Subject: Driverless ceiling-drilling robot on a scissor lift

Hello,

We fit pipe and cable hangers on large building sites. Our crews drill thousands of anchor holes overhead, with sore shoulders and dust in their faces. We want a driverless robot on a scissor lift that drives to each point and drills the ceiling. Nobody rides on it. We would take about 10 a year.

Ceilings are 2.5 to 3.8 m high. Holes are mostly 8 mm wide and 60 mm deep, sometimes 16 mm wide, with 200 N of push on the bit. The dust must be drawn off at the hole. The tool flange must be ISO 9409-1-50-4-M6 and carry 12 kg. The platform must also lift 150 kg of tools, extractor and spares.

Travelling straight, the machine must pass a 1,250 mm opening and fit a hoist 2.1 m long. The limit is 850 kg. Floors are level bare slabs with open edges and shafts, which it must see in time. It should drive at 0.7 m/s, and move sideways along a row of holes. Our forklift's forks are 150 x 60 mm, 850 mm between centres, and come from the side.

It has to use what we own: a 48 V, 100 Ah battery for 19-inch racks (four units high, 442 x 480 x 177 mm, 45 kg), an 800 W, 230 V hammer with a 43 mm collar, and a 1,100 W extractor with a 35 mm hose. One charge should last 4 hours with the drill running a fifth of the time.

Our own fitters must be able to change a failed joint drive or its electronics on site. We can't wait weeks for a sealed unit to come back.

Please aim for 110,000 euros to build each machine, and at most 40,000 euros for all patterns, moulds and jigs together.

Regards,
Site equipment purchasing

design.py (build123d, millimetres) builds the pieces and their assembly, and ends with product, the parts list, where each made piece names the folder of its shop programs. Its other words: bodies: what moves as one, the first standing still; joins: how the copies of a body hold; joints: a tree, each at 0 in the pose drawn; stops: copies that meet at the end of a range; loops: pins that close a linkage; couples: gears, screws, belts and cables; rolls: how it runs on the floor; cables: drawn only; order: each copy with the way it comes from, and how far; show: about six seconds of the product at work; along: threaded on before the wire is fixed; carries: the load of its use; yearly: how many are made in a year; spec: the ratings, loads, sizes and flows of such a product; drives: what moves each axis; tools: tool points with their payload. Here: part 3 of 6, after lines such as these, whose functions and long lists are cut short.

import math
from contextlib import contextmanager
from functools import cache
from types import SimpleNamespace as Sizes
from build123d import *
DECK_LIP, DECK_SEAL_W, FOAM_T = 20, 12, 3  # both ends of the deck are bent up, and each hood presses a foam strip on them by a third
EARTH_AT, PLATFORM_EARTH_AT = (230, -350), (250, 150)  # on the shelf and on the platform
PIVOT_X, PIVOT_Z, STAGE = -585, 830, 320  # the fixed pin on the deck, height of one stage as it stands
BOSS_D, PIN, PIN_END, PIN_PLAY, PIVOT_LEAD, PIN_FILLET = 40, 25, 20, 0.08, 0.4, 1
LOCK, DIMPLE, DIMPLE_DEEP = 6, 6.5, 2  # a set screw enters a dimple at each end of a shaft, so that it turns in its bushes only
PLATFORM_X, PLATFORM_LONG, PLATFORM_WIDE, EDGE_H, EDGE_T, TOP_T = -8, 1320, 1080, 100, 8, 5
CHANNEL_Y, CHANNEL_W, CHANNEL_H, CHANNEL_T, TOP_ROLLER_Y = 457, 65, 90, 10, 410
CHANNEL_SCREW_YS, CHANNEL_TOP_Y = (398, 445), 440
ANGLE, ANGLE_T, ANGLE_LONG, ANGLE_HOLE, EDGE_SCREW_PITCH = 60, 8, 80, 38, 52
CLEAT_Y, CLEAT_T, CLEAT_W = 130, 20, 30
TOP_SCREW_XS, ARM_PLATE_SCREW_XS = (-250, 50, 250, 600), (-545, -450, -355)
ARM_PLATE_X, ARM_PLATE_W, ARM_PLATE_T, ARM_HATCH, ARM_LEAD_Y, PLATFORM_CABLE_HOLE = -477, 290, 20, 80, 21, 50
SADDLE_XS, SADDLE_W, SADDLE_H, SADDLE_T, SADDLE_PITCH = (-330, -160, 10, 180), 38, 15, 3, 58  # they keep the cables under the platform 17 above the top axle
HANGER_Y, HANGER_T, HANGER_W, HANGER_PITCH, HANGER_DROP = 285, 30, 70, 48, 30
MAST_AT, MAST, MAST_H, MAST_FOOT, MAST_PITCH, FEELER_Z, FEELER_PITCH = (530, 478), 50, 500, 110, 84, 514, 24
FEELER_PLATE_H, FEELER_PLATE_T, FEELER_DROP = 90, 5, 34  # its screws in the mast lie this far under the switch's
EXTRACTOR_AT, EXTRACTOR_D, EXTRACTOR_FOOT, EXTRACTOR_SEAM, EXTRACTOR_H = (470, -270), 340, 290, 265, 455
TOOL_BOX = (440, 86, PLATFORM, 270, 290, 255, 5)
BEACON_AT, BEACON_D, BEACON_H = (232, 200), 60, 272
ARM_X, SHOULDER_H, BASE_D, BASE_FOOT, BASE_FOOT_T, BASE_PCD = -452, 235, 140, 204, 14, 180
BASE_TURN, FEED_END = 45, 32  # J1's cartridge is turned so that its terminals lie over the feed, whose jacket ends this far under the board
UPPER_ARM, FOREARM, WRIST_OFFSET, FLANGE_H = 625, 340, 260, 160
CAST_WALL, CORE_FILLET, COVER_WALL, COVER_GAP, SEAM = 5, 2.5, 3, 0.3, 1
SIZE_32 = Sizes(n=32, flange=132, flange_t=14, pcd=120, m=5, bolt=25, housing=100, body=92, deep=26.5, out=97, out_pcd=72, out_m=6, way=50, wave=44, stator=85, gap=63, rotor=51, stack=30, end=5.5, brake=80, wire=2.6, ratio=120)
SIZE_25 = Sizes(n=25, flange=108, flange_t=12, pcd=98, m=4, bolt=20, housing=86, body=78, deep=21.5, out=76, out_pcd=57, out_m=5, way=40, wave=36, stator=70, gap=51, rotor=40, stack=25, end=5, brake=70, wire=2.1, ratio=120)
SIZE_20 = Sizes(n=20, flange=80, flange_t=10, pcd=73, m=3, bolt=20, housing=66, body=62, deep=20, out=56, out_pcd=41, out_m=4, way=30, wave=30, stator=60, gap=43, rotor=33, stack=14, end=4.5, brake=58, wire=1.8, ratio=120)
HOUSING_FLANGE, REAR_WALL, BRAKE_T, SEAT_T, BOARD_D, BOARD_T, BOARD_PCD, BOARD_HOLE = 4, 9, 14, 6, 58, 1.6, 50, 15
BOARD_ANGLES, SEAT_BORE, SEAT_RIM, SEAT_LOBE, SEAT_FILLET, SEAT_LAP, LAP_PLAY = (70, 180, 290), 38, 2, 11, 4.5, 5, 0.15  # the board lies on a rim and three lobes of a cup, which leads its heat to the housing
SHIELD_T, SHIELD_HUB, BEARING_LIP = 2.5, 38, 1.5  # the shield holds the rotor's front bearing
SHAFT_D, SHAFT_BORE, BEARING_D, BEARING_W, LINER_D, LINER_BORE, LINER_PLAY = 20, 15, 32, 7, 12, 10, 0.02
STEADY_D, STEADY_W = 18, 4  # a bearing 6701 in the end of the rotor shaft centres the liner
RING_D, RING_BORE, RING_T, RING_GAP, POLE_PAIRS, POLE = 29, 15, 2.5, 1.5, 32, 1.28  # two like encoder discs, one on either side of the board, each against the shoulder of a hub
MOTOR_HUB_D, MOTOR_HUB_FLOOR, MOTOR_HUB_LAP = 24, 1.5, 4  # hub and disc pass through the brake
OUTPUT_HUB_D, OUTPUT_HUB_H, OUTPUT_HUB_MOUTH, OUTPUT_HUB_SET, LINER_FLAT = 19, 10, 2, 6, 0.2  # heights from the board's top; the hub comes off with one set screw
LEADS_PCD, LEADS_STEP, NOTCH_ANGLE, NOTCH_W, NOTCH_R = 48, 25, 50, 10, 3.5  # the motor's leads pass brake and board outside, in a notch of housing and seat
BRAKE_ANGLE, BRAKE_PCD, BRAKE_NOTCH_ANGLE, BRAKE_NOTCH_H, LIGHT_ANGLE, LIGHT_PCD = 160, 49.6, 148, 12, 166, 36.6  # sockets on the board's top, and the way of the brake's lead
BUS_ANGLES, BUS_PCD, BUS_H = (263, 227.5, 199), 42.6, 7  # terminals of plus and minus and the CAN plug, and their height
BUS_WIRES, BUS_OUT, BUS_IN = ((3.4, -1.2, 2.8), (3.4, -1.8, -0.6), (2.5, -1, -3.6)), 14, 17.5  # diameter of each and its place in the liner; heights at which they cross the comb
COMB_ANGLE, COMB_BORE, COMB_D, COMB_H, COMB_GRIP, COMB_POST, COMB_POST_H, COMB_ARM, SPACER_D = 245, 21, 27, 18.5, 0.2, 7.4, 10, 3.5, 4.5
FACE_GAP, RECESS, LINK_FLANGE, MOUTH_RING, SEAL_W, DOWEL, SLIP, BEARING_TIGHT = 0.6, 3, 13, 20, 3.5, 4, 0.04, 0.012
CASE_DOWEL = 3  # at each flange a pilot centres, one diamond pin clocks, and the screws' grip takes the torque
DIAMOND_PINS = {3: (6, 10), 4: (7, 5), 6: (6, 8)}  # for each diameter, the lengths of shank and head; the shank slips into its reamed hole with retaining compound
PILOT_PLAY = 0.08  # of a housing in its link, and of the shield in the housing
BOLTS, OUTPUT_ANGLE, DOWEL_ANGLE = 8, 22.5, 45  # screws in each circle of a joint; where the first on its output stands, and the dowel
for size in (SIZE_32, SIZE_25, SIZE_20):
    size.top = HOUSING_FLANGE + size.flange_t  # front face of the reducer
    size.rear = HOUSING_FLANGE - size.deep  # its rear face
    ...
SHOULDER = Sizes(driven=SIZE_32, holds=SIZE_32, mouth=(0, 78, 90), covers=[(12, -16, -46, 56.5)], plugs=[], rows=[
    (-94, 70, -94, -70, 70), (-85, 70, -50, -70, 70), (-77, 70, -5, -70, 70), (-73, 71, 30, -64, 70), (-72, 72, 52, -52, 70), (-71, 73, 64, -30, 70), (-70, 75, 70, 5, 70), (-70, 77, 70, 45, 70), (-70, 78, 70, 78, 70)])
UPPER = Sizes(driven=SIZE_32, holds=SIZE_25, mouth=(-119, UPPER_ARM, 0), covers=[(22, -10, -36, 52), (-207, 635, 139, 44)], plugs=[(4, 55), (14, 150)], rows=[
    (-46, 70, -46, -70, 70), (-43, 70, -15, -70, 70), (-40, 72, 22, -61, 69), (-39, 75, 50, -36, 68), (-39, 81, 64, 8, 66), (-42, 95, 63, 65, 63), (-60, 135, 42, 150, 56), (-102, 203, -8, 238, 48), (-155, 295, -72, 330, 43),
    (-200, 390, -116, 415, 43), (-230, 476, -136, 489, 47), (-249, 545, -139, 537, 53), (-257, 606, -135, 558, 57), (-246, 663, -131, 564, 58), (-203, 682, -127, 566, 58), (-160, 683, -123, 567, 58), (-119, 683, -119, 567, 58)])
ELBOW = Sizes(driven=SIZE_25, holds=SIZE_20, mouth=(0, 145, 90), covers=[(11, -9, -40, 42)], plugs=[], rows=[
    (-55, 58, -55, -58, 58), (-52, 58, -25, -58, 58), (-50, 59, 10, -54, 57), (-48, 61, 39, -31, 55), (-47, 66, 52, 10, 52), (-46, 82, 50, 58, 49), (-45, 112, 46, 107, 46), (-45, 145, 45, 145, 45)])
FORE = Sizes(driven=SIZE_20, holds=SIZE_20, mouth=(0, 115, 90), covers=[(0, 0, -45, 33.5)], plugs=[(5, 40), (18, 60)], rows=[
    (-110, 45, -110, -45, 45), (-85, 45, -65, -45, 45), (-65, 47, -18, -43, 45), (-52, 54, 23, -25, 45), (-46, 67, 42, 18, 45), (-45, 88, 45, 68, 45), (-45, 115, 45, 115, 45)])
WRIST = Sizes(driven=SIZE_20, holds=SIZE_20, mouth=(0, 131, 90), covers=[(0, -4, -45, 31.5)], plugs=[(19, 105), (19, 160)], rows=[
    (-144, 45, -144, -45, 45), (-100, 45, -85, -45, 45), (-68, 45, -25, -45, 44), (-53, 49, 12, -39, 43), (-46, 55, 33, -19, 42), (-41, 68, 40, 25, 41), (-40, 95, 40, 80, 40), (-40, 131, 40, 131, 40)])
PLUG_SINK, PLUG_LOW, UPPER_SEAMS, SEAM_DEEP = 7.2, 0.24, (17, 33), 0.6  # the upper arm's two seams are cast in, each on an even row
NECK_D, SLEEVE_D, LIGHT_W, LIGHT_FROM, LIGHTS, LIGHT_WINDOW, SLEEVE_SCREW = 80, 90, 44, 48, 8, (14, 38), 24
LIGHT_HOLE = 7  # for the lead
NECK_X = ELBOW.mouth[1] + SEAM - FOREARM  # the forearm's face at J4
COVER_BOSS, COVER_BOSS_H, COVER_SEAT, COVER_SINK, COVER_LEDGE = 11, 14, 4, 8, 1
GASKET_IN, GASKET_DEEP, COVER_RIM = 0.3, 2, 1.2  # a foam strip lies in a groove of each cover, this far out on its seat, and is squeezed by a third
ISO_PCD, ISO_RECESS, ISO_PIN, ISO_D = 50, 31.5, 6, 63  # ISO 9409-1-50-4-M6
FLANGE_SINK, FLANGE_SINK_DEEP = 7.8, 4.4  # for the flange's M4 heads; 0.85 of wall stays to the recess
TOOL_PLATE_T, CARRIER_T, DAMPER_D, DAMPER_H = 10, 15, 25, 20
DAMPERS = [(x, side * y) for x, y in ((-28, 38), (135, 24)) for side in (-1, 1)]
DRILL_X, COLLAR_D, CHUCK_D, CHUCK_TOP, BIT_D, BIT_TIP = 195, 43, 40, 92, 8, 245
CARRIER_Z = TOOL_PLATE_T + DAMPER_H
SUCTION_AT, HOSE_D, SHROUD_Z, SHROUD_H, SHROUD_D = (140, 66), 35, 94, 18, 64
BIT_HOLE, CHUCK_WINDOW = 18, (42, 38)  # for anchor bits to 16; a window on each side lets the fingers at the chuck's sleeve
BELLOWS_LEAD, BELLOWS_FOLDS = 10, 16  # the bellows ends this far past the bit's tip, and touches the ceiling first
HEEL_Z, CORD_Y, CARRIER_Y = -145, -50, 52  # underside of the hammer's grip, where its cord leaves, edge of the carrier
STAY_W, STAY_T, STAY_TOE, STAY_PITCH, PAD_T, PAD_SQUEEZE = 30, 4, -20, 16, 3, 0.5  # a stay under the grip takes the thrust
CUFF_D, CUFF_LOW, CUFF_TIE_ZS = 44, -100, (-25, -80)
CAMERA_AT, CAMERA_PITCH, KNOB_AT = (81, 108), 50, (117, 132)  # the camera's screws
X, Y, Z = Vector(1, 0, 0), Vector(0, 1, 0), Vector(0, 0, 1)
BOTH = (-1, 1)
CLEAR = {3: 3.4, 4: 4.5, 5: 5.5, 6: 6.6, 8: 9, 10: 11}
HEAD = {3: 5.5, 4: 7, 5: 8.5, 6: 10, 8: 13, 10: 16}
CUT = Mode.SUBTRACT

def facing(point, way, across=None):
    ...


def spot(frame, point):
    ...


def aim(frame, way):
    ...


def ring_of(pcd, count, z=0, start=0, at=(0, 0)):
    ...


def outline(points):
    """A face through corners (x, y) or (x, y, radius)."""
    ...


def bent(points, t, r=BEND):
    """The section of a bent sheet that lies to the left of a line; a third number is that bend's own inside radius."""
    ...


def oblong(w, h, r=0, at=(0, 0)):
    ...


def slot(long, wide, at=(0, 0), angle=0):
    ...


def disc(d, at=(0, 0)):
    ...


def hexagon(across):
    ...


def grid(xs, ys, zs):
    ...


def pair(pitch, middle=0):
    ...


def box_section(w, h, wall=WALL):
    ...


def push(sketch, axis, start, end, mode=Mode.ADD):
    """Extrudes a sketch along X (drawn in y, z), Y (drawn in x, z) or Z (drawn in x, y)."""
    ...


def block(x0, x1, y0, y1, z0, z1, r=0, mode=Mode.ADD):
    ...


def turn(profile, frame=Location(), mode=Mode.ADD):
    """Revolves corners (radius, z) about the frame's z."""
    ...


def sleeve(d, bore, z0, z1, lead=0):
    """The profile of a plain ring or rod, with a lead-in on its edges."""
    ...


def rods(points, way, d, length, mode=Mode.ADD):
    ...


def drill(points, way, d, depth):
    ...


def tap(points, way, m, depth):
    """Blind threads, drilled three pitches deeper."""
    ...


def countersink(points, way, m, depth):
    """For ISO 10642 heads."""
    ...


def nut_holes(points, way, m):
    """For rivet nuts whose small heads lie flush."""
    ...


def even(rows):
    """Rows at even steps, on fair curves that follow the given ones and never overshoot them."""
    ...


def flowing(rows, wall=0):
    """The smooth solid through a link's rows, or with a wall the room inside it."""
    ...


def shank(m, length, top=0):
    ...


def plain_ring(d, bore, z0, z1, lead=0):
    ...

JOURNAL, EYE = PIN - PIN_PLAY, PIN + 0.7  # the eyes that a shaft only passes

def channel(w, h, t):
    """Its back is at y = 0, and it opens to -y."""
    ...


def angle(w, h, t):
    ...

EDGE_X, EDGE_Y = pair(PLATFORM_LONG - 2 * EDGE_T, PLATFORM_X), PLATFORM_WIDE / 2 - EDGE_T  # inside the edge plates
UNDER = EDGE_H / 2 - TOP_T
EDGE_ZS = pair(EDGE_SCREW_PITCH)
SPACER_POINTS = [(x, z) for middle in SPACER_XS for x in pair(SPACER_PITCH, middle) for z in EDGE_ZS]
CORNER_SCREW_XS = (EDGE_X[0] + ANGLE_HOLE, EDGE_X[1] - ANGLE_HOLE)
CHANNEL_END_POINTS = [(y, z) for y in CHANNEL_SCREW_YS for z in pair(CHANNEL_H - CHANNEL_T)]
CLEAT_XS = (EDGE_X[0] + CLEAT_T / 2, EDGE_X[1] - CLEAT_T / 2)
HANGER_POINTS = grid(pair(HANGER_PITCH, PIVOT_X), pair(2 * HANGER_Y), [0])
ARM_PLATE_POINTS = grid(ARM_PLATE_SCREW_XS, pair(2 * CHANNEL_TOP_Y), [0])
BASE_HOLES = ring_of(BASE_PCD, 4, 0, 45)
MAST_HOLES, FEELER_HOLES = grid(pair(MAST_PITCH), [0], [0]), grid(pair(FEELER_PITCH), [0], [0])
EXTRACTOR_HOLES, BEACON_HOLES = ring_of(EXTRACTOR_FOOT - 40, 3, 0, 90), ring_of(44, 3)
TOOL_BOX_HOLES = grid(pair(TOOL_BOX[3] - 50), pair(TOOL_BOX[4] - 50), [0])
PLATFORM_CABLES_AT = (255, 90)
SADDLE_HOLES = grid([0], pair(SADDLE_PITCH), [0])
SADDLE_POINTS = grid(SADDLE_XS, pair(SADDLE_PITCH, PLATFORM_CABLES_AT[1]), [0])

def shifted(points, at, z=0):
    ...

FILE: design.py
def make_platform_top():
    with BuildPart() as top:
        block(*EDGE_X, -EDGE_Y, EDGE_Y, 0, TOP_T)
        countersink(grid(TOP_SCREW_XS, pair(2 * CHANNEL_TOP_Y), [TOP_T]) + grid(CLEAT_XS, pair(2 * CLEAT_Y), [TOP_T]), -Z, 5, TOP_T)
        drill(HANGER_POINTS + ARM_PLATE_POINTS, Z, CLEAR[8], TOP_T)
        drill([(ARM_X, 0, 0)], Z, ARM_HATCH, TOP_T)  # the board of J1 comes out through it
        drill([(*PLATFORM_CABLES_AT, 0)], Z, PLATFORM_CABLE_HOLE, TOP_T)
        drill([p for side in BOTH for p in shifted(MAST_HOLES, (MAST_AT[0], side * MAST_AT[1]))] + shifted(EXTRACTOR_HOLES, EXTRACTOR_AT), Z, CLEAR[6], TOP_T)
        drill(shifted(TOOL_BOX_HOLES, TOOL_BOX) + shifted(BEACON_HOLES, BEACON_AT), Z, CLEAR[5], TOP_T)
        drill([(*PLATFORM_EARTH_AT, 0)], Z, CLEAR[5], TOP_T)
        drill(SADDLE_POINTS, Z, 4, TOP_T)
    return top.part


def make_cable_saddle():
    """It hangs from z = 0, and the cables run along x."""
    with BuildPart() as saddle:
        push(oblong(16, SADDLE_PITCH + 12, 3), Z, -SADDLE_T, 0)
        push(outline([(-SADDLE_W / 2 - SADDLE_T, 0), (-SADDLE_W / 2 - SADDLE_T, -SADDLE_H - SADDLE_T, 5), (SADDLE_W / 2 + SADDLE_T, -SADDLE_H - SADDLE_T, 5), (SADDLE_W / 2 + SADDLE_T, 0)]), X, -8, 8)
        push(outline([(-SADDLE_W / 2, 0), (-SADDLE_W / 2, -SADDLE_H, 2), (SADDLE_W / 2, -SADDLE_H, 2), (SADDLE_W / 2, 0)]), X, -8, 8, CUT)
        drill(SADDLE_HOLES, -Z, CLEAR[4], SADDLE_T)
    return saddle.part


def make_arm_plate():
    with BuildPart() as plate:
        push(oblong(ARM_PLATE_W, 2 * CHANNEL_Y, 10, (ARM_PLATE_X, 0)), Z, 0, ARM_PLATE_T)
        drill(HANGER_POINTS + ARM_PLATE_POINTS, Z, CLEAR[8], ARM_PLATE_T)
        drill(shifted(HANGER_POINTS + ARM_PLATE_POINTS, (0, 0), ARM_PLATE_T), -Z, 14, 8.5)
        drill(shifted(BASE_HOLES, (ARM_X, 0)), Z, 8, ARM_PLATE_T)
        drill([(ARM_X, 0, 0)], Z, ARM_HATCH + 10, ARM_PLATE_T)
        drill([(ARM_X + x, 0, 0) for x in pair(BASE_PCD)], Z, DOWEL, ARM_PLATE_T)
    return plate.part


@cache
def make_right_channel():
    with BuildPart() as beam:
        push(channel(CHANNEL_W, CHANNEL_H, CHANNEL_T), X, *EDGE_X)
        drill([(x, 0, z) for x, z in SPACER_POINTS], -Y, 6, CHANNEL_T)
        drill([(PIVOT_X, 0, 0)], -Y, EYE, CHANNEL_T)
        for xs, m in ((TOP_SCREW_XS, 5), (ARM_PLATE_SCREW_XS, 8)):
            drill(grid(xs, [CHANNEL_TOP_Y - CHANNEL_Y], [UNDER]), -Z, m, CHANNEL_T)
        for x, way in zip(EDGE_X, (X, -X)):
            tap([(x, y - CHANNEL_Y, z) for y, z in CHANNEL_END_POINTS], way, 5, 13)
    return beam.part


def make_left_channel():
    return mirror(make_right_channel(), Plane.XZ)


def make_side_plate():
    """Drawn in x and height; its outer face is up. Turned over, it serves the other side."""
    with BuildPart() as plate:
        block(*pair(PLATFORM_LONG, PLATFORM_X), -EDGE_H / 2, EDGE_H / 2, 0, EDGE_T)
        countersink([(x, z, EDGE_T) for x, z in SPACER_POINTS] + grid(CORNER_SCREW_XS, EDGE_ZS, [EDGE_T]), -Z, 6, EDGE_T)
        drill([(PIVOT_X, 0, 0)], Z, EYE, EDGE_T)
    return plate.part


def make_end_plate():
    with BuildPart() as plate:
        block(-EDGE_Y, EDGE_Y, -EDGE_H / 2, EDGE_H / 2, 0, EDGE_T)
        countersink(grid([*pair(2 * (EDGE_Y - ANGLE_HOLE)), *pair(2 * CLEAT_Y)], EDGE_ZS, [EDGE_T]), -Z, 6, EDGE_T)
        countersink([(side * y, z, EDGE_T) for side in BOTH for y, z in CHANNEL_END_POINTS], -Z, 5, EDGE_T)
    return plate.part


def make_corner_angle():
    with BuildPart() as corner:
        push(angle(ANGLE, ANGLE, ANGLE_T), Z, -ANGLE_LONG / 2, ANGLE_LONG / 2)
        drill(grid([ANGLE_HOLE], [0], EDGE_ZS), Y, 6, ANGLE_T)
        drill(grid([0], [ANGLE_HOLE], EDGE_ZS), X, 6, ANGLE_T)
    return corner.part


def make_cleat():
    with BuildPart() as cleat:
        push(oblong(CLEAT_T, CLEAT_W), Z, -ANGLE_LONG / 2, UNDER)
        drill(grid([-CLEAT_T / 2], [0], EDGE_ZS), X, 6, CLEAT_T)
        tap([(0, 0, UNDER)], -Z, 5, 9)
    return cleat.part


def make_standoff():
    with BuildPart() as standoff:
        push(hexagon(10), Z, 0, EDGE_Y - CHANNEL_Y)
        turn([*shank(6, 10), (0, 0)])
        drill([(0, 0, EDGE_Y - CHANNEL_Y)], -Z, 6, 14)
    return standoff.part


def make_hanger():
    with BuildPart() as hanger:
        push(oblong(HANGER_W, HANGER_T), Z, -HANGER_DROP, UNDER)
        drill([(0, -HANGER_T / 2, 0)], Y, PIN, HANGER_T)
        turn([(0, 0), (PIN / 2 + 1, 0), (PIN / 2, 1), (0, 1)], facing((0, -HANGER_T / 2, 0), Y), CUT)  # lead-in for the shaft
        drill([(0, 0, 0)], -Z, LOCK, HANGER_DROP)
        tap(grid(pair(HANGER_PITCH), [0], [UNDER]), -Z, 8, 20)
    return hanger.part


def make_mast():
    with BuildPart() as mast:
        push(box_section(MAST, MAST), Z, EDGE_T, MAST_H)
        nut_holes(grid(pair(FEELER_PITCH), [-MAST / 2], [FEELER_Z - FEELER_DROP]), Y, 5)
    return mast.part


def make_mast_foot():
    with BuildPart() as foot:
        push(oblong(MAST_FOOT, MAST + 14, 5), Z, 0, EDGE_T)
        drill(MAST_HOLES, Z, 6, EDGE_T)
    return foot.part


def make_feeler_plate():
    """Stands up from the mast's inner side; its face toward the switch is z = 0."""
    with BuildPart() as plate:
        push(oblong(MAST - 6, FEELER_PLATE_H, 4), Z, -FEELER_PLATE_T, 0)
        drill(FEELER_HOLES, -Z, 4, FEELER_PLATE_T)
        drill(shifted(FEELER_HOLES, (0, -FEELER_DROP)), -Z, CLEAR[5], FEELER_PLATE_T)
    return plate.part


def make_feeler_switch():
    """Its back is z = 0, and the whisker points along y."""
    with BuildPart() as switch:
        push(oblong(40, 56, 4, (0, 18)), Z, 0, 35)
        turn([(0, 46), (13, 46), (13, 60), (5, 68), (3, 100), (1, 102), (1, 155), (0, 155)], facing((0, 0, 17.5), Y))
        drill(FEELER_HOLES, Z, CLEAR[4], 35)
    return switch.part


HOSE_PORT = Vector(-EXTRACTOR_D / 2 - 20, -22, 235)


def make_extractor():
    r = EXTRACTOR_D / 2
    with BuildPart() as can:
        turn([(0, 0), (EXTRACTOR_FOOT / 2 + 14, 0), (EXTRACTOR_FOOT / 2 + 14, 36, 10), (EXTRACTOR_FOOT / 2, 44), (r - 8, EXTRACTOR_SEAM - 20), (r, EXTRACTOR_SEAM - 16), (r, EXTRACTOR_SEAM), (r - 3, EXTRACTOR_SEAM), (r - 3, EXTRACTOR_SEAM + 8),
              (r, EXTRACTOR_SEAM + 8), (r - 5, EXTRACTOR_H - 100, 300), (r - 32, EXTRACTOR_H - 10, 45), (0, EXTRACTOR_H)])
        rods([HOSE_PORT], X, HOSE_D + 20, 50)
        push(oblong(120, 26, 12, (0, EXTRACTOR_H - 42)), X, -r, r, CUT)
        for k in range(12):
            add(Rot(0, 0, 30 * k + 25) * extrude(Plane.XZ * outline([(r - 16, EXTRACTOR_SEAM - 70), (r - 1, EXTRACTOR_SEAM - 16), (r - 16, EXTRACTOR_SEAM - 16)]), 2, both=True, mode=Mode.PRIVATE))
        drill(EXTRACTOR_HOLES, Z, 6, 14)
    return can.part


def make_extractor_band():
    r = EXTRACTOR_D / 2
    with BuildPart() as band:
        turn(sleeve(EXTRACTOR_D + 6, EXTRACTOR_D - 6, EXTRACTOR_SEAM, EXTRACTOR_SEAM + 8))
        for side in BOTH:
            push(oblong(64, 84, 8, (0, EXTRACTOR_SEAM + 10)), Y, side * r, side * (r + 12))
    return band.part


GRIP_X, GRIP_YS, GRIP_Z = -TOOL_BOX[3] / 2 - 12, (-103, -80), 20

def make_tool_box():
    long, wide, high = TOOL_BOX[3:6]
    with BuildPart() as box:
        block(-long / 2 + 2, long / 2 - 2, -wide / 2 + 2, wide / 2 - 2, 0, high - 30, 8)
        block(-long / 2, long / 2, -wide / 2, wide / 2, high - 30, high, 10)
        rods(grid([GRIP_X], GRIP_YS, [GRIP_Z]), X, 16, 16)  # cord grips of the hammer's and the camera's lead
        drill(TOOL_BOX_HOLES, Z, 5, 12)
    return box.part


def make_beacon():
    r, tiers = BEACON_D / 2, [BEACON_H - 45 * k for k in (3, 2, 1)]
    with BuildPart() as tower:
        turn([(0, 0), (r, 0), *(p for z in tiers[:2] for p in ((r, z - 2), (r - 2, z), (r, z + 2))), (r, tiers[2]), (0, tiers[2])])
        drill(BEACON_HOLES, Z, 5, 12)
    return tower.part


def make_beacon_lens():
    with BuildPart() as lens:
        turn([(0, BEACON_H - 45), (BEACON_D / 2, BEACON_H - 45), (BEACON_D / 2, BEACON_H, 6), (0, BEACON_H)])
    return lens.part


# Arm

def seat_frame(x, y, angle, *_):
    """A frame on a face of a link, looking out of it; its x lies across the link."""
    return facing((x, y, 0), (math.cos(math.radians(angle)), math.sin(math.radians(angle)), 0), Z)


def driven_frame(link):
    return seat_frame(NECK_X if link is FORE else link.rows[0][0], 0, 0)


def lip(link):
    """How far a link's mouth reaches past the seat of its cartridge. At J6 the reducer lies bare."""
    return 0 if link is WRIST else link.holds.top + FACE_GAP - SEAM


def cartridge_frame(link):
    """The cable comes across the board, from the side opposite its terminals."""
    return seat_frame(*link.mouth) * Pos(0, 0, -lip(link)) * Rot(0, 0, 90 + 180 * (link is UPPER) - COMB_ANGLE)


def cover_screws(cover, z=0):
    return [spot(seat_frame(*cover), (side * cover[3], 0, z)) for side in BOTH]


def beyond(frame, z, reach=130):
    return frame * Pos(-reach, -reach, z) * Solid.make_box(2 * reach, 2 * reach, reach)


def on_row(row, angle, less=0):
    a, b, t = Vector(*row[:2]), Vector(*row[2:4]), math.radians(angle)
    return (a + b) / 2 + (a - b).normalized() * ((a - b).length / 2 - less) * math.cos(t) + Z * (row[4] - less) * math.sin(t)


def plug_frames(link):
    """On the skin, looking out."""
    rows = even(link.rows)
    return [facing(on_row(rows[k], a), (on_row(rows[k], a + 1) - on_row(rows[k], a - 1)).cross(on_row(rows[k + 1], a) - on_row(rows[k - 1], a))) for k, angle in link.plugs for a in pair(2 * angle)]


def link_skin(link):
    with BuildPart() as skin:
        add(flowing(link.rows))
        for row in [even(link.rows)[k] for k in UPPER_SEAMS if link is UPPER]:
            outer, inner = (Wire(Edge.make_spline([on_row(row, a, less) for a in range(5, 360, 10)], periodic=True)) for less in (-5, SEAM_DEEP))
            extrude(Face(outer, [inner]), amount=SEAM / 2, both=True, mode=CUT)
        if link is FORE:
            rods([(NECK_X, 0, 0)], X, NECK_D, link.rows[0][0] - NECK_X + 10)
    return skin.part


def link_room(link):
    """The cored inside, between the flange that is driven and the ring that holds the next cartridge."""
    driven, mouth = driven_frame(link), cartridge_frame(link)
    with BuildPart() as room:
        add(flowing(link.rows, CAST_WALL))
        if link is FORE:
            block(NECK_X, link.rows[0][0] + CAST_WALL, -NECK_D, NECK_D, -NECK_D, NECK_D, mode=CUT)
            rods([(NECK_X, 0, 0)], X, NECK_D - 2 * CAST_WALL, link.rows[0][0] - NECK_X + 10)
        drill([spot(driven, (0, 0, -1))], X, 2 * link.rows[0][4] + 6, LINK_FLANGE + 3)
        drill([spot(mouth, (0, 0, -MOUTH_RING))], aim(mouth, Z), 2 * link.rows[-1][4] + 6, MOUTH_RING + 20)
        ends = room.faces().filter_by(GeomType.PLANE).sort_by(Axis.Y)
        fillet([edge for face in ends[:1 if link is UPPER else None] for edge in face.outer_wire().edges()], CORE_FILLET)
        for cover in link.covers:
            drill(cover_screws(cover, -COVER_BOSS_H), aim(seat_frame(*cover), Z), COVER_BOSS, COVER_BOSS_H + 6)
    return room.part


def output_screws(size, z):
    return ring_of(size.out_pcd, BOLTS, z, OUTPUT_ANGLE)


def dowel_at(size, z):
    return ring_of(size.out_pcd, 1, z, DOWEL_ANGLE)


def cut_driven_flange(size, frame, thick=LINK_FLANGE):
    """Recess, screw holes and dowel hole for a reducer's output."""
    turn([(0, 0), (size.out / 2 + 0.5, 0), (size.out / 2, 0.5), (size.out / 2, RECESS), (0, RECESS)], frame, CUT)
    drill([spot(frame, p) for p in output_screws(size, RECESS)], aim(frame, Z), CLEAR[size.out_m], thick - RECESS)
    drill([spot(frame, p) for p in dowel_at(size, RECESS)], aim(frame, Z), DOWEL, thick - RECESS)


def case_pin_at(size, z):
    return ring_of(size.pcd, 1, z, OUTPUT_ANGLE)


def spot_face(size):
    return size.out_pcd + HEAD[size.out_m] + 1


def cut_mouth(size, frame, reach):
    """Counterbore, pilot, threads and pin hole for a cartridge."""
    turn([(0, -MOUTH_RING - 1), (size.housing / 2, -MOUTH_RING - 1), (size.housing / 2, -0.5), (size.housing / 2 + 0.5, 0), (0, 0)], frame, CUT)
    if reach:
        drill([frame.position], aim(frame, Z), size.flange + 1, reach + 1)
    tap([spot(frame, p) for p in ring_of(size.pcd, BOLTS)], -aim(frame, Z), size.m, size.thread)
    drill([spot(frame, p) for p in case_pin_at(size, 0)], -aim(frame, Z), CASE_DOWEL, DIAMOND_PINS[CASE_DOWEL][0] + 1)


def cast_link(link):
    driven = driven_frame(link)
    with BuildPart() as casting:
        add(link_skin(link))
        add(link_room(link), mode=CUT)
        for cover in link.covers:
            add(beyond(seat_frame(*cover), 0), mode=CUT)
            tap(cover_screws(cover), -aim(seat_frame(*cover), Z), 4, 8)
        cut_driven_flange(link.driven, driven)
        drill([driven.position], X, link.driven.way, LINK_FLANGE + 3)
        drill([spot(driven, (0, 0, LINK_FLANGE))], X, spot_face(link.driven), 3)
        cut_mouth(link.holds, cartridge_frame(link), lip(link))
        for frame in plug_frames(link):
            turn([(0, 1), (PLUG_SINK / 2 + 1, 1), (1.5, 1.5 - PLUG_SINK / 2), (1.5, -CAST_WALL - 2), (0, -CAST_WALL - 2)], frame, CUT)
        if link is FORE:
            for side in BOTH:
                drill([(NECK_X + SLEEVE_SCREW, 0, side * NECK_D / 2)], -Z * side, 3, CAST_WALL + 1)
            drill([(NECK_X + LIGHT_FROM + LIGHT_W / 2, NECK_D / 2, 0)], -Y, LIGHT_HOLE, CAST_WALL + 1)
    return casting.part


def seat_edges(link, cover, *outs):
    """Lines round a cover's seat, each so far outside its inner edge."""
    frame = seat_frame(*cover)
    dome = frame.inverse() * Compound((flowing(link.rows, CAST_WALL) & beyond(frame, 0)).solids())
    edge = dome.faces().filter_by(Plane.XY).sort_by(Axis.Z)[0].outer_wire()
    stops = [(edge @ (k / 36), (edge % (k / 36)).cross(Z)) for k in range(36)]
    way = math.copysign(1, sum(p.dot(out) for p, out in stops))
    return [frame * Wire(Edge.make_spline([p + out * way * by for p, out in stops], periodic=True)) for by in outs]


def link_cover(link, which=0):
    cover = link.covers[which]
    frame, out = seat_frame(*cover), aim(seat_frame(*cover), Z)
    rim, inner, outer, past = seat_edges(link, cover, GASKET_IN - COVER_RIM, GASKET_IN, GASKET_IN + FOAM_T, 20)
    with BuildPart() as room:
        add(flowing(link.rows, COVER_WALL))
        drill(cover_screws(cover, -1), out, COVER_BOSS, 60)
        extrude(Face(past, [rim]), amount=GASKET_DEEP + COVER_RIM, dir=out, mode=CUT)
    with BuildPart() as shell:
        add(flowing(link.rows))
        add(beyond(frame, 0), mode=Mode.INTERSECT)
        add(room.part, mode=CUT)
        extrude(Face(outer, [inner]), amount=GASKET_DEEP, dir=out, mode=CUT)
        drill(cover_screws(cover), out, CLEAR[4], COVER_SEAT)
        drill(cover_screws(cover, COVER_SEAT), out, COVER_SINK, 60)
        for side in BOTH:  # no feather edges: each hole opens into the groove, inside the gasket's line, and each counterbore through the skin
            for wide, start, high in ((CLEAR[4], 0, GASKET_DEEP), (COVER_SINK, COVER_SEAT + COVER_LEDGE, 60)):
                extrude(frame * Pos(0, 0, start) * oblong(wide, wide, 0, (side * (cover[3] + wide / 2), 0)), amount=high, dir=out, mode=CUT)
    return shell.part


def make_gasket(link, which=0):
    """As laid in its groove; the link presses into it."""
    cover = link.covers[which]
    out = aim(seat_frame(*cover), Z)
    inner, outer = seat_edges(link, cover, GASKET_IN, GASKET_IN + FOAM_T)
    with BuildPart() as gasket:
        extrude(Pos(out * GASKET_DEEP) * Face(outer, [inner]), amount=FOAM_T, dir=-out)
    return gasket.part


def make_shoulder():
    return cast_link(SHOULDER)


def make_upper_arm():
    return cast_link(UPPER)


def make_elbow():
    return cast_link(ELBOW)


def make_forearm():
    return cast_link(FORE)


def make_wrist():
    return cast_link(WRIST)


def make_shoulder_cover():
    return link_cover(SHOULDER)


def make_upper_arm_root_cover():
    return link_cover(UPPER)


def make_upper_arm_top_cover():
    return link_cover(UPPER, 1)


def make_elbow_cover():
    return link_cover(ELBOW)


def make_forearm_cover():
    return link_cover(FORE)


def make_wrist_cover():
    return link_cover(WRIST)


BASE_H = SHOULDER_H + SHOULDER.rows[0][0] - SEAM
BASE_SEAT = BASE_H + SEAM - SIZE_32.face


def base_profile():
    r, bore, size = BASE_D / 2, BASE_D / 2 - 6, SIZE_32
    return [(bore, 0), (BASE_FOOT / 2, 0), (BASE_FOOT / 2, BASE_FOOT_T - 1), (BASE_FOOT / 2 - 1, BASE_FOOT_T), (r, BASE_FOOT_T, 3), (r, BASE_H), (size.flange / 2 + 0.5, BASE_H), (size.flange / 2 + 0.5, BASE_SEAT),
            (size.housing / 2 + 0.5, BASE_SEAT), (size.housing / 2, BASE_SEAT - 0.5), (size.housing / 2, BASE_SEAT - MOUTH_RING), (bore, BASE_SEAT - MOUTH_RING)]


def make_arm_base():
    with BuildPart() as base:
        turn(base_profile())
        tap(ring_of(SIZE_32.pcd, BOLTS, BASE_SEAT), -Z, SIZE_32.m, SIZE_32.thread)
        drill([spot(Rot(0, 0, BASE_TURN), p) for p in case_pin_at(SIZE_32, BASE_SEAT)], -Z, CASE_DOWEL, DIAMOND_PINS[CASE_DOWEL][0] + 1)
        drill(BASE_HOLES, Z, CLEAR[8], BASE_FOOT_T)
        drill(grid(pair(BASE_PCD), [0], [0]), Z, DOWEL, BASE_FOOT_T)
    return base.part


SLEEVE_LONG = FORE.rows[0][0] - NECK_X
LIGHT_D = NECK_D + 6


def make_light_sleeve():
    """z runs along the forearm from its face at J4."""
    with BuildPart() as tube:
        turn(sleeve(SLEEVE_D, NECK_D + 2 * COVER_GAP, 0, SLEEVE_LONG - COVER_GAP))
        drill([(0, 0, LIGHT_FROM)], Z, LIGHT_D + 2 * COVER_GAP, SLEEVE_LONG)
        for k in range(LIGHTS):
            extrude(Rot(0, 0, (k + 0.5) * 360 / LIGHTS) * (Plane.YZ.offset(NECK_D / 2) * oblong(*LIGHT_WINDOW, 2, (0, LIGHT_FROM + LIGHT_W / 2))), amount=8, both=True, mode=CUT)
        for side in BOTH:
            countersink([(side * (SLEEVE_D / 2 - 0.3), 0, SLEEVE_SCREW)], -X * side, 3, 6)
            drill([(side * (SLEEVE_D / 2 - 0.3), 0, SLEEVE_SCREW)], X * side, 2.24 * 3, 1)
    return tube.part


def make_light_band():
    return plain_ring(LIGHT_D, NECK_D + 0.2, LIGHT_FROM, SLEEVE_LONG - COVER_GAP)


FLANGE_T = FLANGE_H - WRIST.mouth[1] - SIZE_20.face
ISO_HOLES, ISO_PIN_AT = ring_of(ISO_PCD, 4), ring_of(ISO_PCD, 1, 0, 135)


def flange_profile():
    r, out = NECK_D / 2, SIZE_20.out / 2
    return [(LINER_BORE / 2, RECESS), (out, RECESS), (out, 0.5), (out + 0.5, 0), (r, 0), (r, FLANGE_T - 6), (r - 1, FLANGE_T - 5), (ISO_D / 2, FLANGE_T - 5), (ISO_D / 2, FLANGE_T), (ISO_RECESS / 2, FLANGE_T), (ISO_RECESS / 2, FLANGE_T - 5), (LINER_BORE / 2, FLANGE_T - 5)]


def make_tool_flange():
    size = SIZE_20
    with BuildPart() as flange:
        turn(flange_profile())
        drill(output_screws(size, RECESS), Z, CLEAR[size.out_m], FLANGE_T)
        drill(output_screws(size, FLANGE_T), -Z, FLANGE_SINK, FLANGE_SINK_DEEP)
        drill(dowel_at(size, RECESS), Z, DOWEL, FLANGE_T)
        tap(shifted(ISO_HOLES, (0, 0), FLANGE_T), -Z, 6, 8.5)
        drill(shifted(ISO_PIN_AT, (0, 0), FLANGE_T), -Z, ISO_PIN, 7)
    return flange.part


# Joint cartridges

BOARD_HOLES = [ring_of(BOARD_PCD, 1, 0, angle)[0] for angle in BOARD_ANGLES]
MOTOR_LEADS = [ring_of(LEADS_PCD, 1, 0, LEADS_STEP * k)[0] for k in (-1, 0, 1)]
BUS_ENDS = [ring_of(BUS_PCD, 1, 0, angle)[0] for angle in BUS_ANGLES]
BUS_LANES = [spot(Rot(0, 0, COMB_ANGLE), (u, v, 0)) for _, u, v in BUS_WIRES]
COMB_HOLES = BOARD_HOLES[1:]
OUTPUT_REAR, BUS_SCREW_HOLES = HOUSING_FLANGE + 2.3, (3.2, 4.3)  # plus has an M3 terminal and minus an M4, so that the lugs can't be swapped


def housing_profile(size):
    pilot, tail, step = (size.housing - PILOT_PLAY) / 2, size.stator / 2 + 3, size.rear - 7
    outside = [(pilot, step + 0.5), (pilot - 0.5, step), (tail, step)] if tail < pilot else []
    end, spigot, ledge = min(tail, pilot), (size.spigot - LAP_PLAY) / 2, size.rear - 0.1 - SHIELD_T
    lip, bearing = BEARING_D / 2 - BEARING_LIP, size.floor - BEARING_W
    return [(size.flange / 2, HOUSING_FLANGE), (size.flange / 2, 0), (pilot, 0), *outside, (end, size.back + SEAT_LAP + 0.5), (spigot, size.back + SEAT_LAP + 0.5), (spigot, size.back + 0.5), (spigot - 0.5, size.back),
            (lip, size.back), (lip, bearing), (BEARING_D / 2, bearing), (BEARING_D / 2, size.floor - 0.5), (BEARING_D / 2 + 0.5, size.floor), (size.stator / 2 - 3, size.floor), (size.stator / 2 - 3, size.seat),
            (size.stator / 2, size.seat), (size.stator / 2, ledge - 0.3), (size.stator / 2 + 0.3, ledge), (size.body / 2, ledge), (size.body / 2, HOUSING_FLANGE - 0.5), (size.body / 2 + 0.5, HOUSING_FLANGE)]


def notch(size, start, angle=NOTCH_ANGLE):
    """From a radius out through the rim."""
    end = size.stator / 2 + 2 * NOTCH_W
    return Rot(0, 0, angle) * oblong(end - start, NOTCH_W, NOTCH_R, ((start + end) / 2, 0))


def housing_notch(size):
    return notch(size, size.leads / 2 - 2.5)


def make_housing(size):
    with BuildPart() as housing:
        turn(housing_profile(size))
        drill(ring_of(size.pcd, BOLTS), Z, CLEAR[size.m], HOUSING_FLANGE)
        drill(case_pin_at(size, 0), Z, CASE_DOWEL, HOUSING_FLANGE)
        drill(shifted(BOARD_HOLES, (0, 0), size.back), Z, 3, REAR_WALL)
        push(housing_notch(size), Z, size.back, size.floor, CUT)
    return housing.part


def shield_profile(size):
    """Shut in between a ledge of the housing and the reducer. Its lip and that of the housing locate the shaft, one each way."""
    r, top, bore = (size.body - PILOT_PLAY) / 2, size.rear - 0.1, BEARING_D / 2
    return [(bore - BEARING_LIP, top), (r, top), (r, top - SHIELD_T + 0.3), (r - 0.3, top - SHIELD_T), (SHIELD_HUB / 2, top - SHIELD_T), (SHIELD_HUB / 2, size.front),
            (bore + 0.5, size.front), (bore, size.front + 0.5), (bore, size.front + BEARING_W), (bore - BEARING_LIP, size.front + BEARING_W)]


def make_shield(size):
    with BuildPart() as shield:
        turn(shield_profile(size))
    return shield.part


SHAFT_END = RING_GAP + RING_T + MOTOR_HUB_FLOOR  # from the board's underside


def shaft_profile(size):
    r, hub, top, end = (SHAFT_D - SLIP) / 2, (size.rotor - SLIP) / 2, size.seat + size.stack, size.board + SHAFT_END
    seat, shoulder = (SHAFT_D + BEARING_TIGHT) / 2, SHAFT_D / 2 + BEARING_LIP
    return [(SHAFT_BORE / 2, end + STEADY_W), (STEADY_D / 2, end + STEADY_W), (STEADY_D / 2, end + 0.2), (STEADY_D / 2 + 0.2, end), (r - 0.2, end), (r, end + 0.2),
            (r, size.floor - BEARING_W - 1), (seat, size.floor - BEARING_W - 1), (seat, size.floor), (shoulder, size.floor), (shoulder, size.seat - 2), (hub + 1.5, size.seat - 2), (hub + 1.5, size.seat),
            (hub, size.seat), (hub, top - 0.5), (hub - 0.5, top), (shoulder, top), (shoulder, size.front), (seat, size.front), (seat, size.front + BEARING_W), (r, size.front + BEARING_W), (r, -0.5), (r - 0.5, 0), (SHAFT_BORE / 2, 0)]


def make_rotor_shaft(size):
    with BuildPart() as shaft:
        turn(shaft_profile(size))
    return shaft.part


def over_board(size, height):
    return size.board - BOARD_T - height


LINER_END = OUTPUT_HUB_H - OUTPUT_HUB_MOUTH  # over the board's top
LINER_FLAT_X = (LINER_D - LINER_PLAY) / 2 - LINER_FLAT


def liner_profile(size):
    return sleeve(LINER_D - LINER_PLAY, LINER_BORE, over_board(size, LINER_END), size.top, 0.2)


def make_liner(size):
    """Turns with the output, keeps the cable off the rotor shaft, and carries the output's hub behind the board."""
    with BuildPart() as liner:
        turn(liner_profile(size))
        block(LINER_FLAT_X, LINER_D, *pair(LINER_D), over_board(size, LINER_END), over_board(size, 2 * OUTPUT_HUB_SET - LINER_END), mode=CUT)
    return liner.part


def motor_hub_profile():
    """z = 0 is the board's underside. Its floor stops on the shaft's end, and keeps the outer ring of the liner's bearing."""
    spigot, shoulder, bore, top = (RING_BORE - SLIP) / 2, RING_GAP + RING_T, LINER_D / 2 + 0.5, SHAFT_END + MOTOR_HUB_LAP
    return [(bore, RING_GAP), (spigot - 0.3, RING_GAP), (spigot, RING_GAP + 0.3), (spigot, shoulder), (MOTOR_HUB_D / 2, shoulder), (MOTOR_HUB_D / 2, top), (SHAFT_D / 2 + 0.3, top), (SHAFT_D / 2, top - 0.3),
            (SHAFT_D / 2, SHAFT_END), (SHAFT_BORE / 2, SHAFT_END), (SHAFT_BORE / 2, SHAFT_END - 0.5), (bore, SHAFT_END - 0.5)]


def make_motor_hub():
    with BuildPart() as hub:
        turn(motor_hub_profile())
    return hub.part


def output_hub_profile():
    """z = 0 is the board's top. It stops on the liner's end, and its rounded mouth leads the wires in."""
    spigot, shoulder, bore = (RING_BORE - SLIP) / 2, RING_GAP + RING_T, (LINER_D + LINER_PLAY) / 2
    return [(bore + 0.3, -RING_GAP), (spigot - 0.3, -RING_GAP), (spigot, -RING_GAP - 0.3), (spigot, -shoulder), (OUTPUT_HUB_D / 2, -shoulder), (OUTPUT_HUB_D / 2, -OUTPUT_HUB_H, 0.5),
            (LINER_BORE / 2, -OUTPUT_HUB_H, OUTPUT_HUB_MOUTH), (LINER_BORE / 2, -LINER_END), (bore, -LINER_END), (bore, -RING_GAP - 0.3)]


def make_output_hub():
    with BuildPart() as hub:
        turn(output_hub_profile())
        drill([(0, 0, -OUTPUT_HUB_SET)], X, 3, OUTPUT_HUB_D)
    return hub.part


def make_lead_comb():
    """z = 0 is the board's top. Its slots grip the wires that come and go, so that no twist reaches their lugs."""
    first, last = BOARD_ANGLES[1:]
    inner, outer, low = COMB_BORE / 2, COMB_D / 2, COMB_ARM - COMB_POST_H
    with BuildPart() as comb:
        revolve(Rot(0, 0, first) * (Plane.XZ * outline([(inner, low), (outer, low), (outer, -COMB_H, 1), (inner, -COMB_H, 1)])), Axis.Z, last - first)
        for angle in (first, last):
            push(Rot(0, 0, angle) * oblong(BOARD_PCD / 2 - inner - 0.5, COMB_ARM, 0, ((BOARD_PCD / 2 + inner + 0.5) / 2, 0)), Z, -COMB_POST_H, low)
        rods(COMB_HOLES, -Z, COMB_POST, COMB_POST_H)
        drill(COMB_HOLES, -Z, SPACER_D + 0.2, COMB_POST_H)
        for (d, *_), lane, end in zip(BUS_WIRES, BUS_LANES, BUS_ENDS):
            way = Vector(end) - lane
            extrude(facing(lane - Z * (BUS_OUT - 1), way, Z.cross(way)) * slot(2 * COMB_H, d - COMB_GRIP, (0, d / 2 - COMB_H), 90), amount=way.length, dir=way.normalized(), mode=CUT)
    return comb.part


def make_stator(size):
    r, bore, top = (size.stator - SLIP) / 2, size.gap / 2, size.seat + size.stack
    with BuildPart() as stator:
        turn([(bore, size.seat), (bore + 1, size.seat), (bore + 1, size.seat - size.end, 1), (r - 4, size.seat - size.end, 1), (r - 4, size.seat), (r - 0.5, size.seat), (r, size.seat + 0.5), (r, top), (r - 4, top), (r - 4, top + size.end, 1), (bore + 1, top + size.end, 1), (bore + 1, top), (bore, top)])
    return stator.part


def make_rotor(size):
    return plain_ring(size.gap - 1, size.rotor, size.seat, size.seat + size.stack, 0.4)


def make_reducer_case(size):
    body, out, seal = (size.body - SLIP) / 2, size.out / 2 + 0.05, size.out / 2 + SEAL_W
    with BuildPart() as case:
        turn([(size.wave / 2 + 0.1, size.rear), (body - 0.5, size.rear), (body, size.rear + 0.5), (body, HOUSING_FLANGE), (size.flange / 2, HOUSING_FLANGE), (size.flange / 2, size.top), (seal, size.top), (seal, size.top - SEAL_W),
              (out, size.top - SEAL_W), (out, size.top - 4), (out + 1.5, size.top - 5.5), (out, size.top - 7), (out, OUTPUT_REAR - 0.1), (size.wave / 2 + 0.1, OUTPUT_REAR - 0.1)])
        drill(ring_of(size.pcd, BOLTS), Z, CLEAR[size.m], size.top)
        drill(ring_of(size.pcd, BOLTS, size.top), -Z, HEAD[size.m] + 0.4, size.m + 1)
        drill(case_pin_at(size, 0), Z, CASE_DOWEL, size.top)
    return case.part


def output_holes(size):
    return output_screws(size, size.face + RECESS)


def make_reducer_output(size):
    r, face = (size.out - SLIP) / 2, size.face + RECESS
    with BuildPart() as output:
        turn([(LINER_D / 2 + 0.02, OUTPUT_REAR), (r, OUTPUT_REAR), (r, size.top - 7), (r + 1.5, size.top - 5.5), (r, size.top - 4), (r, face - 0.5), (r - 0.5, face), (LINER_BORE / 2, face, OUTPUT_HUB_MOUTH), (LINER_BORE / 2, size.top), (LINER_D / 2 + 0.02, size.top)])
        drill(output_holes(size), -Z, size.out_m, face - OUTPUT_REAR - 0.5)
        drill(dowel_at(size, face), -Z, DOWEL, 6)
    return output.part


def make_wave_generator(size):
    """Its nose stands on the inner ring of the front bearing."""
    with BuildPart() as generator:
        turn(sleeve(size.wave, SHAFT_D, size.rear, OUTPUT_REAR - 0.5, 0.4))
        turn(sleeve(SHAFT_D + 2 * BEARING_LIP, SHAFT_D, size.front + BEARING_W, size.rear + 1))
    return generator.part


def make_seal(size):
    """Pressed into the reducer's case; its lip looks out, and runs on the hardened, ground hub of the output."""
    r, outer = size.out / 2, size.out / 2 + SEAL_W + 0.05
    with BuildPart() as seal:
        turn([(outer, 0), (outer, -SEAL_W), (r + 0.9, -SEAL_W), (r - 0.15, -1.1), (r + 0.5, -0.8), (r + 1.4, 0.9 - SEAL_W), (outer - 1, 0.9 - SEAL_W), (outer - 1, 0)])
    return seal.part


def make_bearing_outer_ring():
    return plain_ring(BEARING_D, 24, 0, BEARING_W, 0.3)


def make_bearing_inner_ring():
    return plain_ring(23.8, SHAFT_D, 0, BEARING_W, 0.3)


def make_steady_outer_ring():
    return plain_ring(STEADY_D, 14.2, 0, STEADY_W, 0.2)


def make_steady_inner_ring():
    return plain_ring(14, LINER_D, 0, STEADY_W, 0.2)


def make_brake_magnet(size):
    with BuildPart() as magnet:
        turn(sleeve(size.brake, 30.6, -BRAKE_T, 0, 0.5))
        drill(BOARD_HOLES, -Z, CLEAR[3], BRAKE_T)
    return magnet.part


def make_brake_hub():
    return plain_ring(30, SHAFT_D, -10, -1)


def make_encoder_ring():
    return plain_ring(RING_D, RING_BORE, 0, RING_T)


def seat_profile(size):
    """z = 0 is the face that the board lies on; a shallow recess centres it."""
    r, bore, top, recess = size.spigot / 2 + 1.8, size.spigot / 2, SEAT_T + BRAKE_T + SEAT_LAP, BOARD_D / 2 + 0.05
    return [(SEAT_BORE / 2, 0), (recess, 0), (recess, -1), (recess + 2, -1), (r, 2), (r, top), (bore + 0.5, top), (bore, top - 0.5), (bore, SEAT_T), (SEAT_BORE / 2, SEAT_T)]


def seat_window():
    """Room for what stands on the board's underside."""
    with BuildSketch() as window:
        Circle(BOARD_D / 2 - SEAT_RIM)
        with Locations(BOARD_HOLES):
            Circle(SEAT_LOBE / 2, mode=CUT)
        fillet(window.vertices().filter_by(lambda v: abs(Vector(v).length - BOARD_D / 2 + SEAT_RIM) < 0.01 and v.X < BOARD_PCD / 2), SEAT_FILLET)
    return window.sketch


def seat_notches(size):
    """For the leads of motor and brake. Where the brake is no wider than the board, they break right through the wall of its recess."""
    start = size.brake / 2 + 0.1 if size.brake > BOARD_D else (BOARD_D - SEAT_RIM) / 2
    return [notch(size, start, angle) for angle in (NOTCH_ANGLE, BRAKE_NOTCH_ANGLE)]


def make_board_seat(size):
    """Clamps the brake with its floor, and laps over the housing with its skirt. Heat paste goes on board and lap."""
    with BuildPart() as seat:
        turn(seat_profile(size))
        push(seat_window(), Z, -1, SEAT_T, CUT)
        for way, high in zip(seat_notches(size), (SEAT_T + BRAKE_T + SEAT_LAP, BRAKE_NOTCH_H)):
            push(way, Z, -1, high, CUT)
        drill(BOARD_HOLES, Z, CLEAR[3], SEAT_T)
    return seat.part


def make_driver_board():
    with BuildPart() as board:
        turn(sleeve(BOARD_D, BOARD_HOLE, 0, BOARD_T))
        drill([(x, -y, 0) for x, y, _ in BOARD_HOLES], Z, 3.2, BOARD_T)
        drill([(x, -y, 0) for x, y, _ in MOTOR_LEADS], Z, 3, BOARD_T)
        for (x, y, _), d in zip(BUS_ENDS, BUS_SCREW_HOLES):
            drill([(x, -y, 0)], Z, d, BOARD_T)
    return board.part


# Tool

CARRIER_TOP = CARRIER_Z + CARRIER_T
TOOL_HOLES, TOOL_PIN_AT = ring_of(ISO_PCD, 4), ring_of(ISO_PCD, 1, 0, 135)
DAMPER_POINTS = [(x, y, 0) for x, y in DAMPERS]
CAMERA_HOLES = grid([0], pair(CAMERA_PITCH), [0])
SHROUD_HOLES = grid([DRILL_X], pair(SHROUD_D + 14), [0])
COLLAR_SCREW_X, COLLAR_EAR, SLIT = DRILL_X + 40, 14, 2
STAY_HOLES = grid(pair(STAY_PITCH, DRILL_X), [CARRIER_Y], [CARRIER_Z + CARRIER_T / 2])
STAY_LOW = HEEL_Z - PAD_T + PAD_SQUEEZE


def make_tool_plate():
    with BuildPart() as plate:
        push(outline([(-42, -52, 12), (40, -52, 30), (149, -38, 12), (149, 38, 12), (40, 52, 30), (-42, 52, 12)]), Z, 0, TOOL_PLATE_T)
        rods([(0, 0, -3)], Z, ISO_RECESS - SLIP, 3)
        drill([(0, 0, -3)], Z, LINER_BORE + 1, TOOL_PLATE_T + 3)
        drill(TOOL_HOLES + DAMPER_POINTS, Z, CLEAR[6], TOOL_PLATE_T)
        drill(TOOL_PIN_AT, Z, ISO_PIN, TOOL_PLATE_T)
    return plate.part


def make_damper():
    with BuildPart() as damper:
        turn(sleeve(DAMPER_D, 0, 0, DAMPER_H, 0.5))
        turn([*shank(6, 18), (0, 0)])
        drill([(0, 0, DAMPER_H)], -Z, 6, 6)
    return damper.part


def make_carrier():
    """The hammer is clamped by its collar, and stands on the stay that hangs from the edge."""
    nose = COLLAR_SCREW_X + 10
    with BuildPart() as carrier:
        push(outline([(-42, -52, 12), (DRILL_X + 14, -52, 20), (DRILL_X + 30, -COLLAR_EAR, 6), (nose, -COLLAR_EAR), (nose, COLLAR_EAR), (DRILL_X + 30, COLLAR_EAR, 6), (DRILL_X + 22, CARRIER_Y, 8), (SUCTION_AT[0] + 30, CARRIER_Y, 10), (SUCTION_AT[0] + 22, 36, 10),
                      (SUCTION_AT[0] - 26, 36, 10), (SUCTION_AT[0] - 26, 100, 10), (KNOB_AT[0] + 14, 114, 10), (KNOB_AT[0] + 14, 148, 12), (CAMERA_AT[0] - 12, 148, 12), (CAMERA_AT[0] - 12, 52, 12), (-42, 52, 12)]), Z, 0, CARRIER_T)
        drill([(DRILL_X, 0, 0)], Z, COLLAR_D, CARRIER_T)
        block(DRILL_X, nose, -SLIT / 2, SLIT / 2, 0, CARRIER_T, mode=CUT)
        drill([(COLLAR_SCREW_X, -COLLAR_EAR, CARRIER_T / 2)], Y, CLEAR[6], COLLAR_EAR)
        drill([(COLLAR_SCREW_X, 0, CARRIER_T / 2)], Y, 6, COLLAR_EAR)
        drill(DAMPER_POINTS, Z, CLEAR[6], CARRIER_T)
        drill(shifted(CAMERA_HOLES, CAMERA_AT), Z, CLEAR[4], CARRIER_T)
        drill(SHROUD_HOLES, Z, 4, CARRIER_T)
        drill([(*KNOB_AT, 0)], Z, 6, CARRIER_T)
        tap([(x, y, CARRIER_T / 2) for x, y, _ in STAY_HOLES], -Y, 5, 13)
        push(oblong(110, 44, 12, (45, 0)), Z, 0, CARRIER_T, CUT)
    return carrier.part


def make_hammer_stay():
    with BuildPart() as stay:
        push(bent([(CARRIER_Y, CARRIER_TOP), (CARRIER_Y, STAY_LOW), (STAY_TOE, STAY_LOW)], STAY_T, STAY_T), X, *pair(STAY_W, DRILL_X))
        drill(STAY_HOLES, Y, CLEAR[5], STAY_T)
    return stay.part


def make_stay_pad():
    with BuildPart() as pad:
        push(oblong(STAY_W, -2 * STAY_TOE, 3), Z, 0, PAD_T)
    return pad.part


def make_hose_cuff():
    with BuildPart() as cuff:
        turn([(HOSE_D / 2, CUFF_LOW), (CUFF_D / 2 - 2, CUFF_LOW), (CUFF_D / 2, CUFF_LOW + 8), (CUFF_D / 2, 10), (HOSE_D / 2 + 0.1, 10), (HOSE_D / 2 + 0.1, 34), (HOSE_D / 2 - 0.7, 36), (HOSE_D / 2 - 2.5, 36), (HOSE_D / 2 - 2.5, CUFF_LOW + 40), (HOSE_D / 2, CUFF_LOW + 40)])
    return cuff.part


def make_hose_tie():
    """Round the cuff and the stay; its head is left out"""
    with BuildSketch() as loop:
        make_hull([*disc(CUFF_D, SUCTION_AT).edges(), *oblong(STAY_W, STAY_T, 0, (DRILL_X, CARRIER_Y + STAY_T / 2)).edges()])
    with BuildPart() as tie:
        push(Face(loop.face().outer_wire().offset_2d(1.2)), Z, -2.4, 2.4)
        push(loop.sketch, Z, -2.4, 2.4, CUT)
    return tie.part


def make_hammer_body():
    """z is the spindle, from the flange's face; the motor lies to -y."""
    with BuildPart() as body:
        turn([(0, -100), (38, -100), (38, -10, 30), (28, CARRIER_Z), (COLLAR_D / 2, CARRIER_Z), (COLLAR_D / 2, CARRIER_TOP + 6), (0, CARRIER_TOP + 6)])
        push(oblong(70, 76, 26, (0, -52)), Y, -165, 0)
        turn([(0, 5), (12.05, 5), (12.05, 25), (10.05, 25), (10.05, CARRIER_TOP + 6), (0, CARRIER_TOP + 6)], mode=CUT)
    return body.part


def make_hammer_grip():
    with BuildPart() as grip:
        push(outline([(36, -100), (36, HEEL_Z, 16), (-135, HEEL_Z, 20), (-150, -90), (-40, -90), (-40, -100)]), X, -20, 20)
        push(outline([(-44, -98, 9), (-44, -122, 9), (-118, -122, 9), (-122, -98, 9)]), X, -20, 20, CUT)
    return grip.part


def make_chuck():
    with BuildPart() as chuck:
        turn([(0, 5.1), (12, 5.1), (12, 24.9), (10, 24.9), (10, CARRIER_TOP + 7), (CHUCK_D / 2, CARRIER_TOP + 7), (CHUCK_D / 2, CHUCK_TOP - 16, 20), (13, CHUCK_TOP), (0, CHUCK_TOP)])
        drill([(0, 0, CHUCK_TOP)], -Z, 10, 36)  # SDS-plus
    return chuck.part

def make_bit():
    with BuildPart() as bit:
        turn([(0, CHUCK_TOP - 36), (4.98, CHUCK_TOP - 36), (4.98, CHUCK_TOP + 6), (BIT_D / 2 - 0.5, CHUCK_TOP + 10), (BIT_D / 2 - 0.5, BIT_TIP - 9), (BIT_D / 2, BIT_TIP - 8), (BIT_D / 2, BIT_TIP - 2), (0, BIT_TIP)])
    return bit.part


def make_shroud():
    """It stands on the carrier round the chuck; a duct leads from its top to the hose."""
    r, top, wall = SHROUD_D / 2, SHROUD_Z + SHROUD_H + 6, 2.5
    port = Vector(SUCTION_AT[0] - DRILL_X, SUCTION_AT[1], 0)
    duct = lambda w: Rot(0, 0, math.degrees(math.atan2(port.Y, port.X))) * oblong(port.length, w, 0, (port.length / 2, 0))
    feet = [(x - DRILL_X, y, CARRIER_TOP) for x, y, _ in SHROUD_HOLES]
    with BuildPart() as shroud:
        rods([(0, 0, CARRIER_TOP)], Z, SHROUD_D, top - CARRIER_TOP)
        push(oblong(18, SHROUD_D + 28, 8), Z, CARRIER_TOP, CARRIER_TOP + 5)
        push(duct(HOSE_D - 4), Z, SHROUD_Z, top - 4)
        rods([port + Z * 10], Z, HOSE_D + 5, top - 14)
        drill([(0, 0, CARRIER_TOP)], Z, SHROUD_D - 2 * wall, SHROUD_Z - CARRIER_TOP)
        drill([(0, 0, SHROUD_Z + wall)], Z, SHROUD_D - 2 * wall, SHROUD_H + 6)
        drill([(0, 0, SHROUD_Z)], Z, BIT_HOLE, wall)
        push(oblong(*CHUCK_WINDOW, 6, (0, SHROUD_Z - 3 - CHUCK_WINDOW[1] / 2)), X, -r, r, CUT)
        push(duct(HOSE_D - 4 - 2 * wall), Z, SHROUD_Z + wall, top - 4 - wall, CUT)
        drill([port + Z * 10], Z, HOSE_D, top - 14 - wall)
        drill(feet, Z, CLEAR[4], 5)
    return shroud.part


def make_bellows():
    r, cuff, z = SHROUD_D / 2, SHROUD_D / 2 - 0.8, SHROUD_Z + SHROUD_H + 2
    rise = (BIT_TIP + BELLOWS_LEAD - z - 8) / (BELLOWS_FOLDS - 1)
    folds = [(r + (-5 if k % 2 else 5), z + 8 + rise * k) for k in range(BELLOWS_FOLDS)]
    with BuildPart() as bellows:
        turn([(cuff, z), (r + 2, z), (r + 2, z + 5), *folds, *((x - 2, h) for x, h in folds[::-1]), (r - 2, z + 5.5), (r - 2, z + 4), (cuff, z + 4)])
    return bellows.part


def make_camera():
    with BuildPart() as camera:
        push(oblong(76, 88, 6, (-22, 0)), Z, -44, 0)
        drill(CAMERA_HOLES, -Z, 4, 8)
    return camera.part


def make_camera_lens():
    with BuildPart() as lens:
        push(oblong(38, 72, 14, (-36, 0)), Z, 0, 18)
        drill(grid([-36], pair(38), [16]), Z, 22, 2)
    return lens.part


def make_knob():
    with BuildPart() as knob:
        turn([*shank(6, 12), (6, 0), (6, 30), (0, 30)])
        with Locations((0, 0, 45)):
            Sphere(18)
    return knob.part


# Materials, finishes and what is bought

PIECES = {}
STEEL, STRONG_STEEL, SHAFT_STEEL, ALLOY, SHEET_ALLOY = "mild steel S235", "structural steel S355", "steel C45", "aluminium 6061-T6", "aluminium 5052-H32"
CASTING, NYLON = "aluminium A356", "PA12"
WHITE, GLOSS, GREEN, GREY, BLACK = "#dddbd3 paint", "#ecece6 paint", "#0b6b43 paint", "#55585e paint", "#17181b plastic"
ANODISED, BRIGHT = "#d9dad8 paint", "zinc steel"
SIZES = (SIZE_32, SIZE_25, SIZE_20)


def made(material, finish, *names):
    for name in names:
        PIECES[name] = {"folder": name.lower().replace(" ", "_"), "material": material, "finish": finish}


def bought(what, material, *parts):
    """parts: name, finish, grams, and perhaps threads."""
    for name, finish, grams, *tapped in parts:
        PIECES[name] = {"bought": what, "material": material, "finish": finish, "grams": grams, **({"threads": tapped[0]} if tapped else {})}


made(STEEL, WHITE, "Fork pocket", "Sill", "Beam", "Door post", "Cross tube", "End post", "Wheel deck", "Upstand", "End beam", "Shelf", "Floor", "Well wall", "Keel", "Sensor leg", "Foot plate", "Side foot", "Side panel", "Deck",
     "Pivot lug", "Track", "Battery runner", "Rack post", "Bumper tab")
made(STRONG_STEEL, WHITE, "Bar", "Tie", "Tie web", "Bush boss", "Pin boss", "End boss", "Lug")  # the bars see 156 MPa at the rated load
made(SHEET_ALLOY, WHITE, "Left corner panel", "Right corner panel", "Front hood top", "Rear hood top", "Console bezel", "Console top", "Console panel", "Side door", "Rear door")
made(SHEET_ALLOY, "aluminium", "Box plate", "Vent blank")
made(ALLOY, WHITE, "Door rib", "Door stiffener")
